We keep hearing from small fabrication shops that build gates, machine frames and racks up to 1.3 m square. They clamp on sawhorses, weld, then grind until it fits. I want us to make them a proper fixture welding table, about 400 a year. It's a middle-priced product: not the cheapest bench, but not toolroom money either. We're a general metal fabricator with cutting, forming, welding, machining and heat treatment, plus the usual outside platers, painters, foundries, forges and fastener suppliers.

These customers already own light-series system 28 clamping tools, so the table has to take them. That means 28.00 to 28.05 mm holes at 100 mm pitch, 12 mm of metal to grip, and a 2 mm 45 degree chamfer at the back for the bolt to pull on. Keep 20 mm round each hole's axis clear, 25 mm deep behind. They clamp work on the sides as well as on top, at the same pitch both ways. They also lay parts out by eye before measuring. Two tables should bolt together with M24 bolts and 44 mm washers, with the hole pattern carrying on across at least one pair of sides.

It should carry 1.8 tonnes spread over the top with no permanent set and less than 1 mm of sag. Top flat within 0.3 mm, holes within 0.3 mm of true position. Welding return current goes through the table. It has to fit a 1.7 m square floor space and weigh under 450 kg, because most of them have a 500 kg hoist. Work height is 900 mm, to match their roller stands, on concrete that can fall 15 mm across the table and slope 5 degrees locally near drains. One person should be able to level it with ordinary spanners. Floors get washed down, people lean on it, and the legs must come off for shipping.

## Design

**What the table has to survive**

I round the 1.8 tonnes up to 20 kN, or 500 kg a leg. The table's own 390 kg adds 3.8 kN, so an evenly levelled foot carries 23.8 / 4 = 6.0 kN. Four feet on a poor floor can leave the table standing on one diagonal, so each leg and foot is sized for 11.9 kN. For people leaning I take a 500 N side push, and let one leg take all of it.

**Fifteen rows, and why the top isn't square**

A 1.3 m frame needs stops outside it. Fourteen rows span 1300 mm, which puts the outer holes right under the frame's edge. Fifteen rows span 1400 mm and leave 50 mm each side.

The length is 1500 mm, with the end holes 50 mm from the edge, so two tables joined end to end keep the 100 mm pitch. The width is 1480 mm. The blank needs 3 mm of machining stock on each edge, and 1486 mm still fits across a 1500 mm wide sheet; a 1500 mm top would not. The price is an 80 mm step between hole rows when tables are joined along their long sides.

Engraved lines, 1 mm wide and 0.5 mm deep, run halfway between the rows for layout by eye.

**Stiffness under a 12 mm top**

The tools fix the thickness at 12 mm. Held only at its edges, such a plate would sag about 5 mm under 20 kN (0.004 qa⁴/D, a = 1456 mm). It needs webs underneath.

A grid of hollow sections is the obvious choice. Centred between the top's rows, though, the ends of any tube deeper than 68 mm would reach into the tool room of the staggered holes in the side walls. A 60 x 60 x 4 mm tube stays above them, but sags about 0.75 mm. With 0.21 mm more from the walls, that leaves almost nothing of the 1 mm allowed. A web a quarter pitch off the rows misses both sets. The strip there is 50 mm between hole axes, less 20 mm of tool room each side, so 10 mm is the thickest web possible. I use 6 x 160 mm plate ribs, three each way, centred at -425, -25 and 425 mm. Their faces stand 22 mm from the nearest hole axes.

The ribs cross in half-depth slots. Taking a middle cross rib alone, with a 425 mm strip of load (5.7 kN), the bending moment is 5.67 x 1.456 / 8 = 1.03 kNm. At the slot, counting only the upper 77 mm of web and 400 mm of top, that gives about 73 MPa in S355. Welds close the slots and bring back much of the lost depth.

**Sides that are also clamping faces**

The side walls are 12 mm too, so one bolt length works on all five faces. Two rows 100 mm apart, each 50 mm from an edge, make the box 200 mm high. A third row between them is shifted by half a pitch. This puts neighbouring axes 71 mm apart; unshifted they would be 50 mm.

The long walls run the full 1500 mm and the short ones stand between them. All top and wall surfaces stay bare and oiled to carry the return current.

**Getting the load into removable legs**

A 20 mm corner plate joins two walls. The leg's axis is 82 mm from both inner faces. For the welds to carry the leg without twisting, their forces must centre 2 x 82 = 164 mm along each wall. Wings therefore carry the plate out to 235 mm. That leaves about 142 mm of weld balanced about that point: 6000 N / (142 x 4.2) = 10 MPa, before the side push is added.

The plate's top lies 23 mm under the lowest hole axes, clear of a 22 mm washer radius. The walls reach 7 mm below it, enough for the 6 mm fillet.

Each leg is an 80 x 80 x 4 mm tube in S235 with a 140 mm square head plate, held by four M16 screws on a 106 mm square. The side push at full height makes 500 x 0.715 = 358 Nm, or 1.7 kN on each of two screws. Tightened to 160 Nm, a screw holds about 50 kN. The tube sees about 13 MPa from the push and 10 MPa from 11.9 kN, so strength calls for no braces.

**Feet for a sloping, wet floor**

Each foot is an M24 spindle in a 25 mm threaded plate at the tube's end. Fully raised, the push bends it with 500 x 89 mm = 44.5 Nm. At the thread root that is 54 MPa, plus 37 MPa from the load. An M16 would see about 265 MPa, too near the yield of plain C45.

The spindle stands on a ball in a 120 mm disc, which tilts 8 degrees. A thin nut locks the thread. A groove appears under that nut after 50 mm of stroke. A drain hole and gaps round the threaded plate let wash water out of the tube.

The groove alone wouldn't keep a foot from being screwed right out, and a loaded leg could then drop. So a 34 mm stop disc on the spindle's tip meets the threaded plate at 50 mm of stroke, with 23 mm of thread still in the plate. With the foot off the floor, 150 N on a 300 mm spanner presses the stop with about 12 kN, assuming friction of 0.12. That is 207 MPa in its M10 screw; an M6 would see about 600 MPa. Turning against the plate tends to loosen this screw, so it gets thread lock.

**Machining after welding**

Finishing the plates first and welding them afterwards would be cheaper, but weld shrinkage would then pull the finished faces and holes about. So the top and walls start as 15 mm laser blanks, the top's with pilot holes. The box is welded and stress relieved, then a portal mill cuts faces, edges, holes and grid from one zero. Chamfers behind the holes are cut from inside, guided by each finished bore. The corner plates' leg seats are milled in one plane.

Ribs, corner plates, head plates, threaded plates and stop discs are laser cut, which suits 400 tables a year without dies. Tubes are sawn and drilled. Spindles and foot discs are turned, then zinc plated along with the stop discs. Screws, washers and lock nuts are bought in standard sizes.

**Order of assembly**

1. Lay the top face down, slot the ribs together on it and clamp them down.
2. Butt the walls against the ribs, tack in the corner plates, then weld the box.
3. Stress relieve the box. Mill and tap the leg seats, then finish the five working faces.
4. Weld head and threaded plates to each tube, tap M24 and powder coat.
5. Turn each spindle up through its lock nut into the leg. Fit the foot's disc from below and its stop through the top of the tube, with a long 8 mm key.
6. Bolt on the legs, turn the table over by crane and level it.

**Check against the brief**

- 1.3 m frames: met, outer rows 1400 mm apart.
- 1.7 m floor space: met, 1500 x 1480 mm.
- System 28 tools: met as drawn, with 12 mm grip, 2 mm chamfers on both faces and at least 22 mm from each axis to the nearest plate. The holes are toleranced at 28.00 to 28.05 mm, to be gauged on every box. The 5 mm fillets joining the ribs to the top and walls must stop short of the holes beside them, where they would leave only 17 mm. Heavy-series bolts for 25 mm plate won't fit.
- Clamping on the sides and layout by eye: met, with two rows 100 mm apart at 100 mm pitch on all four walls, and an engraved grid on top.
- 1.8 tonnes without set: to be tested. The sections worked above stay below 100 MPa.
- Sag below 1 mm: to be tested. Cross ribs (0.14 mm) and long walls (0.21 mm) sum to 0.35 mm by 5WL³/384EI, before allowing for slots, windows and holes.
- Flatness and hole position: toleranced at 0.2 mm each, to be measured on every box.
- Under 450 kg: met, 390 kg nominal and about 400 kg from the drawn sizes.
- 900 mm height with a 15 mm fall: met, range 880 to 930 mm.
- 5 degree local slope: met, 8 degrees.
- Levelling by one person: to be tested. About 19 Nm at 6 kN, or 63 N on a 300 mm spanner, assuming friction of 0.12.
- People leaning on it: to be tested for sway. With the whole 500 N on one leg, the spindle sees 91 MPa.
- Joining tables: met, with the pattern unbroken end to end. Beside a rib a 44 mm washer has no play, so the joining bolts go in other holes.
- Return current and wash-down: met, with bare faces and drained legs, but the bare steel rusts unless the user keeps it oiled.
- Removable legs: met, four screws each.
- Middle price: not costed. Machining the whole box is the dearest choice here, and the accuracy rests on it. Its cost, and the portal mill's hours for 400 boxes a year, have to be worked out before release.

design.py (build123d, millimetres) builds the pieces and their assembly, and ends with product, the parts list, where each made piece names the folder of its shop programs. Its other words: bodies: what moves as one, the first standing still; joins: how the copies of a body hold; joints: a tree, each at 0 in the pose drawn; stops: copies that meet at the end of a range; couples: gears, screws, belts and cables; order: each copy with the way it comes from, and how far; show: about six seconds of the product at work; carries: the load of its use; yearly: how many are made in a year; spec: the ratings, loads, sizes and flows of such a product; tolerances: datums, sizes and fits that matter, by piece.

FILE: design.py
"""Modular 3D welding table, 1500 x 1480, system 28, 500 kg a leg."""
from math import sqrt

from build123d import *


# Top box
LENGTH, WIDTH, HEIGHT = 1500, 1480, 880
BOX_H = 200
PLATE = 12  # top and walls as faced; one quick bolt grips in all five faces
BORE, PITCH, ROWS = 28, 100, 15  # weld table system 28, light series: its bolts are made for 12 mm plate
BORE_OVER, BORE_POSITION, FLATNESS = 0.05, 0.2, 0.2  # held over the whole box
BORE_CHAMFER = 2  # the inner one seats a quick bolt's balls
RIM_CHAMFER = 1  # on edges that a hand meets
LINE_DEPTH = 0.5  # engraved grid, its depth
WALL_H = BOX_H - PLATE
INNER_L, INNER_W = LENGTH - 2 * PLATE, WIDTH - 2 * PLATE

# Ribs stand a quarter pitch off the grid, so they cover no bore in top or walls.
RIB_AT = (-425, -25, 425)  # the long ribs stand like the cross ribs
RIB_T, RIB_H = 6, 160
RIB_PLAY = 0.8  # all on one side of a slot, whose other flank locates the crossing rib
RIB_SNIPE = 10  # clears the seam between top and wall
NOTCH_L, NOTCH_H, NOTCH_R = 30, 32, 3  # room beside the walls' middle row
WINDOW_H, WINDOW_R, WINDOW_POST = 80, 25, 50  # hand holes in the inner bays

# Leg joint
LEG_INSET = 94
PAD_T, PAD_SIDE = 20, 168  # corner plate
PAD_WING, WING_ROOT, WING_TIP = 235, 62, 15
PAD_SNIPE = 10  # clears the corner seam
PAD_DROP = 23  # under the lowest bores' axes: room for the M24 washers and nuts that join two tables
SEAT_DEPTH, SEAT_PLAY = 4, 2  # the leg's milled seat leaves a rim of 10 for the fillet along the walls
HEAD, HEAD_T, HEAD_R = 140, 10, 10  # head plate
HEAD_WINDOW = 40  # lets chips and wash water out of the leg
SCREW_D, SCREW_PITCH, SCREW_L, SCREW_AF, SCREW_HEAD = 16, 2, 30, 24, 10  # ISO 4017 M16 x 30
SCREW_SQUARE, SCREW_HOLE = 106, 17.5  # ISO 273 medium
WASHER_BORE, WASHER_D, WASHER_T = 17, 30, 3  # ISO 7089 M16

# Leg
TUBE, TUBE_WALL, TUBE_R = 80, 4, 8  # EN 10219 hollow section
TUBE_Z = 68
DRAIN_D, DRAIN_UP = 5, 9
BOTTOM_T, BOTTOM_R = 25, 6  # tapped for the foot
BOTTOM_PROUD = 3  # stands out of the tube for its fillet weld
BOTTOM_PLAY = 1.2  # two edges square it in the tube; the weld bridges this gap at the other two
SCALLOP_R, SCALLOP_DEPTH = 12, 3  # clears the tube's seam and the drain hole, whichever way round

# Levelling foot
THREAD_D, THREAD_PITCH = 24, 3  # ISO M24
THREAD_L, THREAD_CHAMFER, RUN_OUT = 103, 2, 5  # the run-out ends the lock nut's way down
STROKE = 50  # working height 880 to 930; the thread's tip is then level with the bottom plate's top
NUT_AF, LOCK_NUT_H = 36, 12  # ISO 4035 M24
MARK_D, MARK_W = 21, 3  # this groove comes out under the lock nut at the end of the stroke
HEX_AF, HEX_H, HEX_CHAMFER = 27, 11, 1.5
HEX_GAP = 2  # the disc tilts 8 degrees, until its cone meets the hexagon
DISC_D, DISC_T, DISC_R = 120, 11, 2
CONE_D, CONE_TOP_D, DISC_H = 76, 40, 24
SOCKET_R = 13  # greased seat of the spindle's half ball
BALL_PLAY = 0.1  # on the diameter: the plated ball bears deep in the socket, clear of its mouth
BALL_R = SOCKET_R - BALL_PLAY / 2
PIN_D, PIN_HOLE, PIN_PLAY = 10, 15, 2  # the pin only keeps the disc on, and is clear at full tilt
RECESS_D, RECESS_H = 26, 12
KEEP_D, KEEP_L, KEEP_HEAD_D, KEEP_HEAD_H, KEEP_KEY = 6, 12, 10, 6, 5  # ISO 4762 M6 x 12
KEEP_TAPPED, KEEP_DRILL, KEEP_DRILLED = 13, 5, 17
RING_BORE, RING_D, RING_T = 6.4, 18, 1.6  # ISO 7093 M6
STOP_BORE, STOP_D, STOP_T = 11, 34, 6  # disc on the spindle's tip, put in through the head plate's window
END_D, END_L, END_HEAD_D, END_HEAD_H, END_KEY = 10, 20, 16, 10, 8  # ISO 4762 M10 x 20, holds the stop disc
END_TAPPED, END_DRILL, END_DRILLED = 17, 8.5, 22

# Places
UNDER_Z = HEIGHT - PLATE
WALL_Z = UNDER_Z - WALL_H / 2
RIB_Z = UNDER_Z - RIB_H / 2
MID_ROW_Z = HEIGHT - BOX_H / 2
PAD_Z = MID_ROW_Z - PITCH / 2 - PAD_DROP - PAD_T
HEAD_Z = PAD_Z + SEAT_DEPTH - HEAD_T
SEAT_EDGE, SEAT_SIDE, SEAT_R = -HEAD / 2 - SEAT_PLAY, PAD_WING + HEAD_R, HEAD_R + SEAT_PLAY
TUBE_L = HEAD_Z - TUBE_Z
PIN_Z = RECESS_H - PIN_PLAY
SOCKET_Z = HEX_Z = DISC_H + HEX_GAP
BALL_Z = SOCKET_Z - sqrt(SOCKET_R**2 - (PIN_HOLE / 2) ** 2) + sqrt(BALL_R**2 - (PIN_HOLE / 2) ** 2)
THREAD_Z = HEX_Z + HEX_H
TIP_Z = THREAD_Z + THREAD_L
BOTTOM_Z = TUBE_Z - BOTTOM_PROUD
NUT_Z = BOTTOM_Z - LOCK_NUT_H
MARK_Z = NUT_Z + STROKE - MARK_W
LEG_X, LEG_Y = LENGTH / 2 - LEG_INSET, WIDTH / 2 - LEG_INSET
LEGS = [(-LEG_X, -LEG_Y), (LEG_X, -LEG_Y), (LEG_X, LEG_Y), (-LEG_X, LEG_Y)]
SCREW_ROWS = [[(x * SCREW_SQUARE / 2, y * SCREW_SQUARE / 2) for x in (-1, 1)] for y in (-1, 1)]
SCREWS = [at for row in SCREW_ROWS for at in row]
GRID = [(i - (ROWS - 1) / 2) * PITCH for i in range(ROWS)]
LINES = [at + PITCH / 2 for at in GRID[:-1]]
TOP_ROWS = [[(x, y) for x in GRID] for y in GRID]
WALL_ROWS = [[(x, MID_ROW_Z - WALL_Z + row * PITCH / 2) for x in (GRID if row else LINES)] for row in (-1, 0, 1)]


def bored_plate(length, width, rows):
    with BuildPart() as plate:
        with BuildSketch():
            Rectangle(length, width)
            with Locations(*[at for row in rows for at in row]):
                Circle(BORE / 2, mode=Mode.SUBTRACT)
        extrude(amount=PLATE)
        chamfer(plate.edges().filter_by(GeomType.CIRCLE), BORE_CHAMFER)
    return plate.part


def vee(at, depth):
    """Section of a 90 degree cut into the top face."""
    return [(at - 2 * depth, PLATE + depth), (at, PLATE - depth), (at + 2 * depth, PLATE + depth)]


def make_top_plate():
    with BuildPart() as top:
        add(bored_plate(LENGTH, WIDTH, TOP_ROWS))
        chamfer(top.faces().sort_by(Axis.Z)[-1].outer_wire().edges(), RIM_CHAMFER)
        for plane in (Plane.XZ, Plane.YZ):
            with BuildSketch(plane):
                for at in LINES:
                    Polygon(*vee(at, LINE_DEPTH), align=None)
            extrude(amount=LENGTH / 2, both=True, mode=Mode.SUBTRACT)
    return top.part


def make_long_wall():
    with BuildPart() as wall:
        add(bored_plate(LENGTH, WALL_H, WALL_ROWS))
        chamfer(wall.faces().sort_by(Axis.Z)[-1].outer_wire().edges().sort_by(Axis.Y)[:3], RIM_CHAMFER)
    return wall.part


def make_short_wall():
    with BuildPart() as wall:
        add(bored_plate(INNER_W, WALL_H, WALL_ROWS))
        chamfer(wall.faces().sort_by(Axis.Z)[-1].outer_wire().edges().sort_by(Axis.Y)[0], RIM_CHAMFER)
    return wall.part


def rib(length, slot_side):
    """A web with half-depth slots, open to the top (+1) or to the floor (-1)."""
    with BuildPart() as web:
        with BuildSketch() as flat:
            Rectangle(length, RIB_H)
            chamfer(flat.vertices().group_by(Axis.Y)[-1], RIB_SNIPE)
            with Locations((-length / 2, MID_ROW_Z - RIB_Z), (length / 2, MID_ROW_Z - RIB_Z)):
                RectangleRounded(2 * NOTCH_L, NOTCH_H, NOTCH_R, mode=Mode.SUBTRACT)
            with Locations(*[(at + RIB_PLAY / 2, slot_side * RIB_H / 2) for at in RIB_AT]):
                SlotCenterToCenter(RIB_H, RIB_T + RIB_PLAY, rotation=90, mode=Mode.SUBTRACT)
            for left, right in zip(RIB_AT, RIB_AT[1:]):
                window = (right - left - 3 * WINDOW_POST) / 2
                with Locations(((left + right) / 2, 0)), GridLocations(window + WINDOW_POST, 0, 2, 1):
                    RectangleRounded(window, WINDOW_H, WINDOW_R, mode=Mode.SUBTRACT)
        extrude(amount=RIB_T)
    return web.part


def make_cross_rib():
    return rib(INNER_W, -1)


def make_long_rib():
    return rib(INNER_L, 1)


def make_corner_plate():
    """Tapped pad about the leg's axis, with a wing along each wall and the leg's seat underneath."""
    half = [(PAD_SNIPE, 0), (PAD_WING, 0), (PAD_WING, WING_TIP), (PAD_SIDE, WING_ROOT)]
    with BuildPart() as pad:
        with BuildSketch():
            with Locations((PLATE - LEG_INSET, PLATE - LEG_INSET)):
                Polygon(*half, (PAD_SIDE, PAD_SIDE), *[(y, x) for x, y in reversed(half)], align=None)
        extrude(amount=PAD_T)
        fillet(pad.edges().filter_by(Axis.Z).sort_by_distance((HEAD / 2, HEAD / 2, 0))[:3], HEAD_R)
        with BuildSketch(), Locations((SEAT_EDGE, SEAT_EDGE)):
            RectangleRounded(SEAT_SIDE, SEAT_SIDE, SEAT_R, align=Align.MIN)
        extrude(amount=SEAT_DEPTH, mode=Mode.SUBTRACT)
        with Locations(*SCREWS):
            Hole(SCREW_D / 2)
    return pad.part


def make_head_plate():
    with BuildPart() as head:
        with BuildSketch():
            RectangleRounded(HEAD, HEAD, HEAD_R)
            RectangleRounded(HEAD_WINDOW, HEAD_WINDOW, HEAD_R, mode=Mode.SUBTRACT)
        extrude(amount=HEAD_T)
        with Locations(*SCREWS):
            Hole(SCREW_HOLE / 2)
    return head.part


def make_leg_tube():
    with BuildPart() as tube:
        with BuildSketch():
            RectangleRounded(TUBE, TUBE, TUBE_R)
            offset(amount=-TUBE_WALL, mode=Mode.SUBTRACT)
        extrude(amount=TUBE_L)
        with Locations(Plane.YZ.offset(TUBE / 2)), Locations((0, DRAIN_UP)):
            Hole(DRAIN_D / 2, TUBE_WALL)
    return tube.part


def make_bottom_plate():
    side = TUBE - 2 * TUBE_WALL - BOTTOM_PLAY
    with BuildPart() as bottom:
        with BuildSketch(), Locations((BOTTOM_PLAY / 2, BOTTOM_PLAY / 2)):
            RectangleRounded(side, side, BOTTOM_R)
            with PolarLocations(side / 2 + SCALLOP_R - SCALLOP_DEPTH, 4):
                Circle(SCALLOP_R, mode=Mode.SUBTRACT)
        extrude(amount=BOTTOM_T)
        Hole(THREAD_D / 2)
    return bottom.part


def hexagon(flats, height, bore=0):
    """A spanner hexagon with its corners chamfered."""
    corner = flats / sqrt(3)
    with BuildPart() as nut:
        with BuildSketch():
            Circle(corner)
        extrude(amount=height)
        chamfer(nut.edges().filter_by(GeomType.CIRCLE), HEX_CHAMFER)
        with BuildSketch():
            RegularPolygon(corner, 6)
        extrude(amount=height, mode=Mode.INTERSECT)
        if bore:
            Hole(bore / 2)
    return nut.part


def make_foot_spindle():
    """Its origin is on the floor, like the disc's."""
    # Drawn without the centring countersink in its tip and the drills' points
    with BuildPart() as spindle:
        with Locations((0, 0, BALL_Z)):
            Sphere(BALL_R)
        split(bisect_by=Plane.XY.offset(HEX_Z), keep=Keep.BOTTOM)
        with BuildSketch(Plane.XY.offset(PIN_Z)):
            Circle(PIN_D / 2)
        extrude(amount=HEX_Z - PIN_Z)
        with Locations((0, 0, HEX_Z)):
            add(hexagon(HEX_AF, HEX_H))
        with BuildSketch(Plane.XY.offset(THREAD_Z)):
            Circle(THREAD_D / 2)
        extrude(amount=THREAD_L)
        chamfer(spindle.edges().sort_by(Axis.Z)[-1], THREAD_CHAMFER)
        with BuildSketch(Plane.XY.offset(MARK_Z)):
            Circle(THREAD_D / 2)
            Circle(MARK_D / 2, mode=Mode.SUBTRACT)
        extrude(amount=MARK_W, mode=Mode.SUBTRACT)
        with Locations((0, 0, PIN_Z)):
            Hole(KEEP_DRILL / 2, KEEP_DRILLED)
            Hole(KEEP_D / 2, KEEP_TAPPED)
        with Locations((0, 0, TIP_Z)):
            Hole(END_DRILL / 2, END_DRILLED)
            Hole(END_D / 2, END_TAPPED)
    return spindle.part


def make_foot_disc():
    with BuildPart() as disc:
        with BuildSketch(Plane.XZ) as section:
            Polygon((0, 0), (DISC_D / 2, 0), (DISC_D / 2, DISC_T), (CONE_D / 2, DISC_T),
                    (CONE_TOP_D / 2, DISC_H), (0, DISC_H), align=None)
            fillet(section.vertices().group_by(Axis.X)[-1], DISC_R)
        revolve(axis=Axis.Z)
        with Locations((0, 0, SOCKET_Z)):
            Sphere(SOCKET_R, mode=Mode.SUBTRACT)
        Hole(PIN_HOLE / 2)
        Hole(RECESS_D / 2, RECESS_H)
    return disc.part


def washer(bore, outside, thickness):
    with BuildPart() as ring:
        with BuildSketch():
            Circle(outside / 2)
        extrude(amount=thickness)
        Hole(bore / 2)
    return ring.part


def make_lock_nut():
    return hexagon(NUT_AF, LOCK_NUT_H, THREAD_D)


def make_leg_washer():
    return washer(WASHER_BORE, WASHER_D, WASHER_T)


def make_foot_washer():
    return washer(RING_BORE, RING_D, RING_T)


def make_stop_disc():
    return washer(STOP_BORE, STOP_D, STOP_T)


def make_leg_screw():
    with BuildPart() as screw:
        add(hexagon(SCREW_AF, SCREW_HEAD))
        with BuildSketch():
            Circle(SCREW_D / 2)
        extrude(amount=-SCREW_L)
    return screw.part


def cap_screw(size, length, head_d, head_h, key):
    """A hexagon socket screw, with the underside of its head at the origin."""
    with BuildPart() as screw:
        with BuildSketch():
            Circle(head_d / 2)
        extrude(amount=head_h)
        with BuildSketch():
            Circle(size / 2)
        extrude(amount=-length)
        with BuildSketch(Plane.XY.offset(head_h)):
            RegularPolygon(key / 2, 6, major_radius=False)
        extrude(amount=-head_h / 2, mode=Mode.SUBTRACT)
    return screw.part


def make_foot_screw():
    return cap_screw(KEEP_D, KEEP_L, KEEP_HEAD_D, KEEP_HEAD_H, KEEP_KEY)


def make_stop_screw():
    return cap_screw(END_D, END_L, END_HEAD_D, END_HEAD_H, END_KEY)


if __name__ == "__main__":
    top_plate, long_wall, short_wall = make_top_plate(), make_long_wall(), make_short_wall()
    cross_rib, long_rib, corner_plate = make_cross_rib(), make_long_rib(), make_corner_plate()
    head_plate, leg_tube, bottom_plate = make_head_plate(), make_leg_tube(), make_bottom_plate()
    leg_screw, leg_washer = make_leg_screw(), make_leg_washer()
    foot_spindle, foot_disc, lock_nut = make_foot_spindle(), make_foot_disc(), make_lock_nut()
    foot_screw, foot_washer = make_foot_screw(), make_foot_washer()
    stop_disc, stop_screw = make_stop_disc(), make_stop_screw()
    upright = Rot(X=90)
    screw_places = [Pos(*leg) * Pos(*at) for leg in LEGS for at in SCREWS]
    assembly = Compound(children=[
        Pos(0, 0, UNDER_Z) * top_plate,  # Top plate-1
        *[Rot(Z=a) * Pos(0, -INNER_W / 2, WALL_Z) * upright * long_wall for a in (0, 180)],  # Long wall
        *[Rot(Z=a) * Pos(0, -INNER_L / 2, WALL_Z) * upright * short_wall for a in (90, 270)],  # Short wall
        *[Pos(x - RIB_T / 2, 0, RIB_Z) * Rot(Z=90) * upright * cross_rib for x in RIB_AT],  # Cross rib
        *[Pos(0, y + RIB_T / 2, RIB_Z) * upright * long_rib for y in RIB_AT],  # Long rib
        *[Pos(*leg, PAD_Z) * Rot(Z=90 * i) * corner_plate for i, leg in enumerate(LEGS)],  # Corner plate
        *[Pos(*leg, HEAD_Z) * head_plate for leg in LEGS],  # Head plate
        *[Pos(*leg, TUBE_Z) * leg_tube for leg in LEGS],  # Leg tube
        *[Pos(*leg, BOTTOM_Z) * bottom_plate for leg in LEGS],  # Bottom plate
        *[at * Pos(Z=HEAD_Z - WASHER_T) * leg_washer for at in screw_places],  # Leg washer
        *[at * Pos(Z=HEAD_Z - WASHER_T) * Rot(X=180) * leg_screw for at in screw_places],  # Leg screw
        *[Pos(*leg, NUT_Z) * lock_nut for leg in LEGS],  # Lock nut
        *[Pos(*leg) * Rot(Z=90) * foot_spindle for leg in LEGS],  # Foot spindle
        *[Pos(*leg) * foot_disc for leg in LEGS],  # Foot disc
        *[Pos(*leg, PIN_Z - RING_T) * foot_washer for leg in LEGS],  # Foot washer
        *[Pos(*leg, PIN_Z - RING_T) * Rot(X=180) * foot_screw for leg in LEGS],  # Foot screw, thread lock
        *[Pos(*leg, TIP_Z) * stop_disc for leg in LEGS],  # Stop disc
        *[Pos(*leg, TIP_Z + STOP_T) * stop_screw for leg in LEGS],  # Stop screw, thread lock
    ])

UP, DOWN = [0, 0, 1], [0, 0, -1]
CORNERS = range(1, len(LEGS) + 1)
STROKE_TURN = 360 * STROKE / THREAD_PITCH
RUN_OUT_TURN = 360 * (NUT_Z - THREAD_Z - RUN_OUT) / THREAD_PITCH
SLACKEN = 180
RAISED = {f"level {n}": STROKE_TURN for n in CORNERS}
RATED_NEWTONS, SIDE_PUSH = 20000, 500
LONG_WALLS, SHORT_WALLS = ["Long wall-1", "Long wall-2"], ["Short wall-1", "Short wall-2"]
CROSS_RIBS = [f"Cross rib-{n + 1}" for n in range(len(RIB_AT))]
LONG_RIBS = [f"Long rib-{n + 1}" for n in range(len(RIB_AT))]
LEG_FASTENERS = [f"Leg {kind}-{n + 1}" for kind in ("screw", "washer") for n in range(len(LEGS) * len(SCREWS))]

# MAG fillets, z being the leg: z5 stitches 40 long between the bores along top and walls; z4 at the rib crossings,
# closing the slots; z6 under the corner plates; z4 round the head plates; z3 between the bottom plates' scallops.
WELDS = [
    *[(web, "Top plate-1") for web in CROSS_RIBS + LONG_RIBS + LONG_WALLS + SHORT_WALLS],
    *[(across, along) for across in CROSS_RIBS + SHORT_WALLS for along in LONG_RIBS + LONG_WALLS],
    *[(f"Corner plate-{n}", LONG_WALLS[y > 0]) for n, (x, y) in enumerate(LEGS, 1)],
    *[(f"Corner plate-{n}", SHORT_WALLS[x < 0]) for n, (x, y) in enumerate(LEGS, 1)],
    *[(f"{end} plate-{n}", f"Leg tube-{n}") for n in CORNERS for end in ("Bottom", "Head")],
]


def foot_joints(n, x, y):
    """The spindle turns in its disc and jacks the leg up; the lock nut is run up after it."""
    return [
        {"name": f"level {n}", "type": "hinge", "on": "discs", "moves": f"spindle {n}", "at": [x, y, BALL_Z],
         "axis": DOWN, "range": [0, STROKE_TURN], "after": {f"lock {n}": -SLACKEN},
         "holds_by": [f"Lock nut-{n}", f"Bottom plate-{n}"]},
        {"name": f"lock {n}", "type": "screw", "on": f"spindle {n}", "moves": f"nut {n}", "at": [x, y, BOTTOM_Z],
         "axis": UP, "pitch": THREAD_PITCH, "range": [-RUN_OUT_TURN, STROKE_TURN], "after": RAISED},
    ]


def leg_steps(n):
    """Weld and coat a leg, fit its foot and the foot's stop, then bolt the leg to the box."""
    sets = range((n - 1) * len(SCREWS) + 1, n * len(SCREWS) + 1)
    return [
        {"group": f"leg {n}", "steps": [
            {"put": [f"Bottom plate-{n}"]},
            {"put": [f"Leg tube-{n}"], "from": UP, "travel": 50},
            {"put": [f"Head plate-{n}"], "from": UP, "travel": 30},
            # The lock nut is held under the plate, and the greased spindle turned up through both.
            {"put": [f"Lock nut-{n}"], "from": DOWN, "travel": 30},
            {"put": [f"Foot spindle-{n}"], "from": DOWN, "travel": THREAD_L},
            {"put": [f"Foot disc-{n}"], "from": DOWN, "travel": 30},
            {"put": [f"Foot washer-{n}"], "from": DOWN, "travel": 30},
            {"put": [f"Foot screw, thread lock-{n}"], "from": DOWN, "travel": 30},
            {"put": [f"Stop disc-{n}"], "from": UP, "travel": TUBE_L},
            {"put": [f"Stop screw, thread lock-{n}"], "from": UP, "travel": TUBE_L}]},
        {"put": [f"@leg {n}"], "from": DOWN, "travel": 50},
        {"put": [f"Leg washer-{i}" for i in sets], "from": DOWN, "travel": 50},
        {"put": [f"Leg screw-{i}" for i in sets], "from": DOWN, "travel": 50},
    ]


def face_tolerances(rows):
    """A face and all its bores, gauged in the finished box from the end bores of one row.

    The five faces share one zero: a wall's face and bores keep the same bands to the top's face and grid."""
    face, bores = [PITCH / 4, PITCH / 4, PLATE], [[*at, PLATE / 2] for row in rows for at in row]
    return {"general": "ISO 2768-mK", "datums": [face, bores[-ROWS], bores[-1]],
            "features": [{"at": face, "place": FLATNESS / 2, "flatness": FLATNESS, "ra": 3.2},
                         *[{"at": at, "size": [0, BORE_OVER], "position": BORE_POSITION} for at in bores]]}


BARE, BLUE, ZINC = "steel", "#33548c paint", "zinc steel"
S355, S235 = "structural steel S355", "mild steel S235"
C45, FREE_CUTTING = "steel C45", "free-cutting steel 11SMnPb30"

product = {
    "name": "Modular 3D welding table",
    "yearly": 400,
    "pieces": {
        "Top plate": {"folder": "top_plate", "material": S355, "finish": BARE},
        "Long wall": {"folder": "long_wall", "material": S355, "finish": BARE},
        "Short wall": {"folder": "short_wall", "material": S355, "finish": BARE},
        "Cross rib": {"folder": "cross_rib", "material": S355, "finish": BARE},
        "Long rib": {"folder": "long_rib", "material": S355, "finish": BARE},
        "Corner plate": {"folder": "corner_plate", "material": S355, "finish": BARE},
        "Head plate": {"folder": "head_plate", "material": S355, "finish": BLUE},
        "Leg tube": {"folder": "leg_tube", "material": S235, "finish": BLUE},
        "Bottom plate": {"folder": "bottom_plate", "material": S235, "finish": BLUE},
        "Foot spindle": {"folder": "foot_spindle", "material": C45, "finish": ZINC},
        "Foot disc": {"folder": "foot_disc", "material": FREE_CUTTING, "finish": ZINC},
        "Stop disc": {"folder": "stop_disc", "material": S355, "finish": ZINC},
        "Lock nut": {"bought": "ISO4035 M24", "finish": ZINC},
        "Leg screw": {"bought": "ISO4017 M16x30", "finish": ZINC},
        "Leg washer": {"bought": "ISO7089 M16", "finish": ZINC},
        "Foot screw, thread lock": {"bought": "ISO4762 M6x12", "finish": ZINC},
        "Stop screw, thread lock": {"bought": "ISO4762 M10x20", "finish": ZINC},
        "Foot washer": {"bought": "large washer ISO 7093, 6.4 x 18 x 1.6", "material": "steel", "finish": ZINC},
    },
    "bodies": {
        "discs": [f"Foot disc-{n}" for n in CORNERS],
        "table": sorted({copy for pair in WELDS for copy in pair}) + LEG_FASTENERS,
        **{f"spindle {n}": [f"Foot spindle-{n}", f"Foot washer-{n}", f"Foot screw, thread lock-{n}",
                            f"Stop disc-{n}", f"Stop screw, thread lock-{n}"] for n in CORNERS},
        **{f"nut {n}": [f"Lock nut-{n}"] for n in CORNERS},
    },
    "joins": [[*pair, "weld"] for pair in WELDS],
    "joints": [
        # The table has no guide: it rides on the four threads, until the bottom plates meet the stop discs
        {"name": "height", "type": "slide", "on": "discs", "moves": "table", "at": [*LEGS[0], BOTTOM_Z], "axis": UP,
         "range": [0, STROKE]},
        *[joint for n, leg in enumerate(LEGS, 1) for joint in foot_joints(n, *leg)],
    ],
    "stops": [{"joint": f"lock {n}", "at": STROKE_TURN, "between": [f"Lock nut-{n}", f"Bottom plate-{n}"]} for n in CORNERS],
    "couples": [{"follows": "height", "drive": f"level {n}", "ratio": THREAD_PITCH / 360,
                 "between": [f"Bottom plate-{n}", f"Foot spindle-{n}"]} for n in CORNERS],
    # Built face down and turned over by crane; screws, nuts and feet are turned in along their moves
    "order": [
        {"put": ["Top plate-1"]},
        # The ribs stand against setting pins in the top's pilot holes, and are clamped down through them.
        {"put": CROSS_RIBS, "from": DOWN, "travel": BOX_H},
        {"put": LONG_RIBS, "from": DOWN, "travel": BOX_H},
        # The walls butt on the ribs as cut, pinned by squares to the top's pilot holes; facing takes any step away.
        {"put": SHORT_WALLS, "from": DOWN, "travel": BOX_H},
        {"put": LONG_WALLS, "from": DOWN, "travel": BOX_H},
        # The corner plates are tacked on setting blocks; the box is then welded, relieved and machined.
        {"put": [f"Corner plate-{n}" for n in CORNERS], "from": DOWN, "travel": 50},
        *[step for n in CORNERS for step in leg_steps(n)],
    ],
    "show": [
        {"move": {f"lock {n}": -SLACKEN for n in CORNERS}, "seconds": 1},
        {"move": RAISED, "seconds": 3},
        {"move": {f"lock {n}": STROKE_TURN for n in CORNERS}, "seconds": 2},
    ],
    "carries": [{"on": ["Top plate-1"], "newtons": RATED_NEWTONS}],
    "tolerances": {
        "Top plate": face_tolerances(TOP_ROWS),
        "Long wall": face_tolerances(WALL_ROWS),
        "Short wall": face_tolerances(WALL_ROWS),
    },
    "spec": {
        "size": [LENGTH, WIDTH, HEIGHT],
        "grams": 390000,  # nominal; 400 kg as drawn
        "loads": [{"on": "Long wall-1", "newtons": SIDE_PUSH, "way": [0, 1, 0], "at": [0, -WIDTH / 2, MID_ROW_Z]}],
        "mates": [[face, "weld table 28"] for face in ("Top plate-1", "Long wall-1", "Short wall-1")],
    },
}
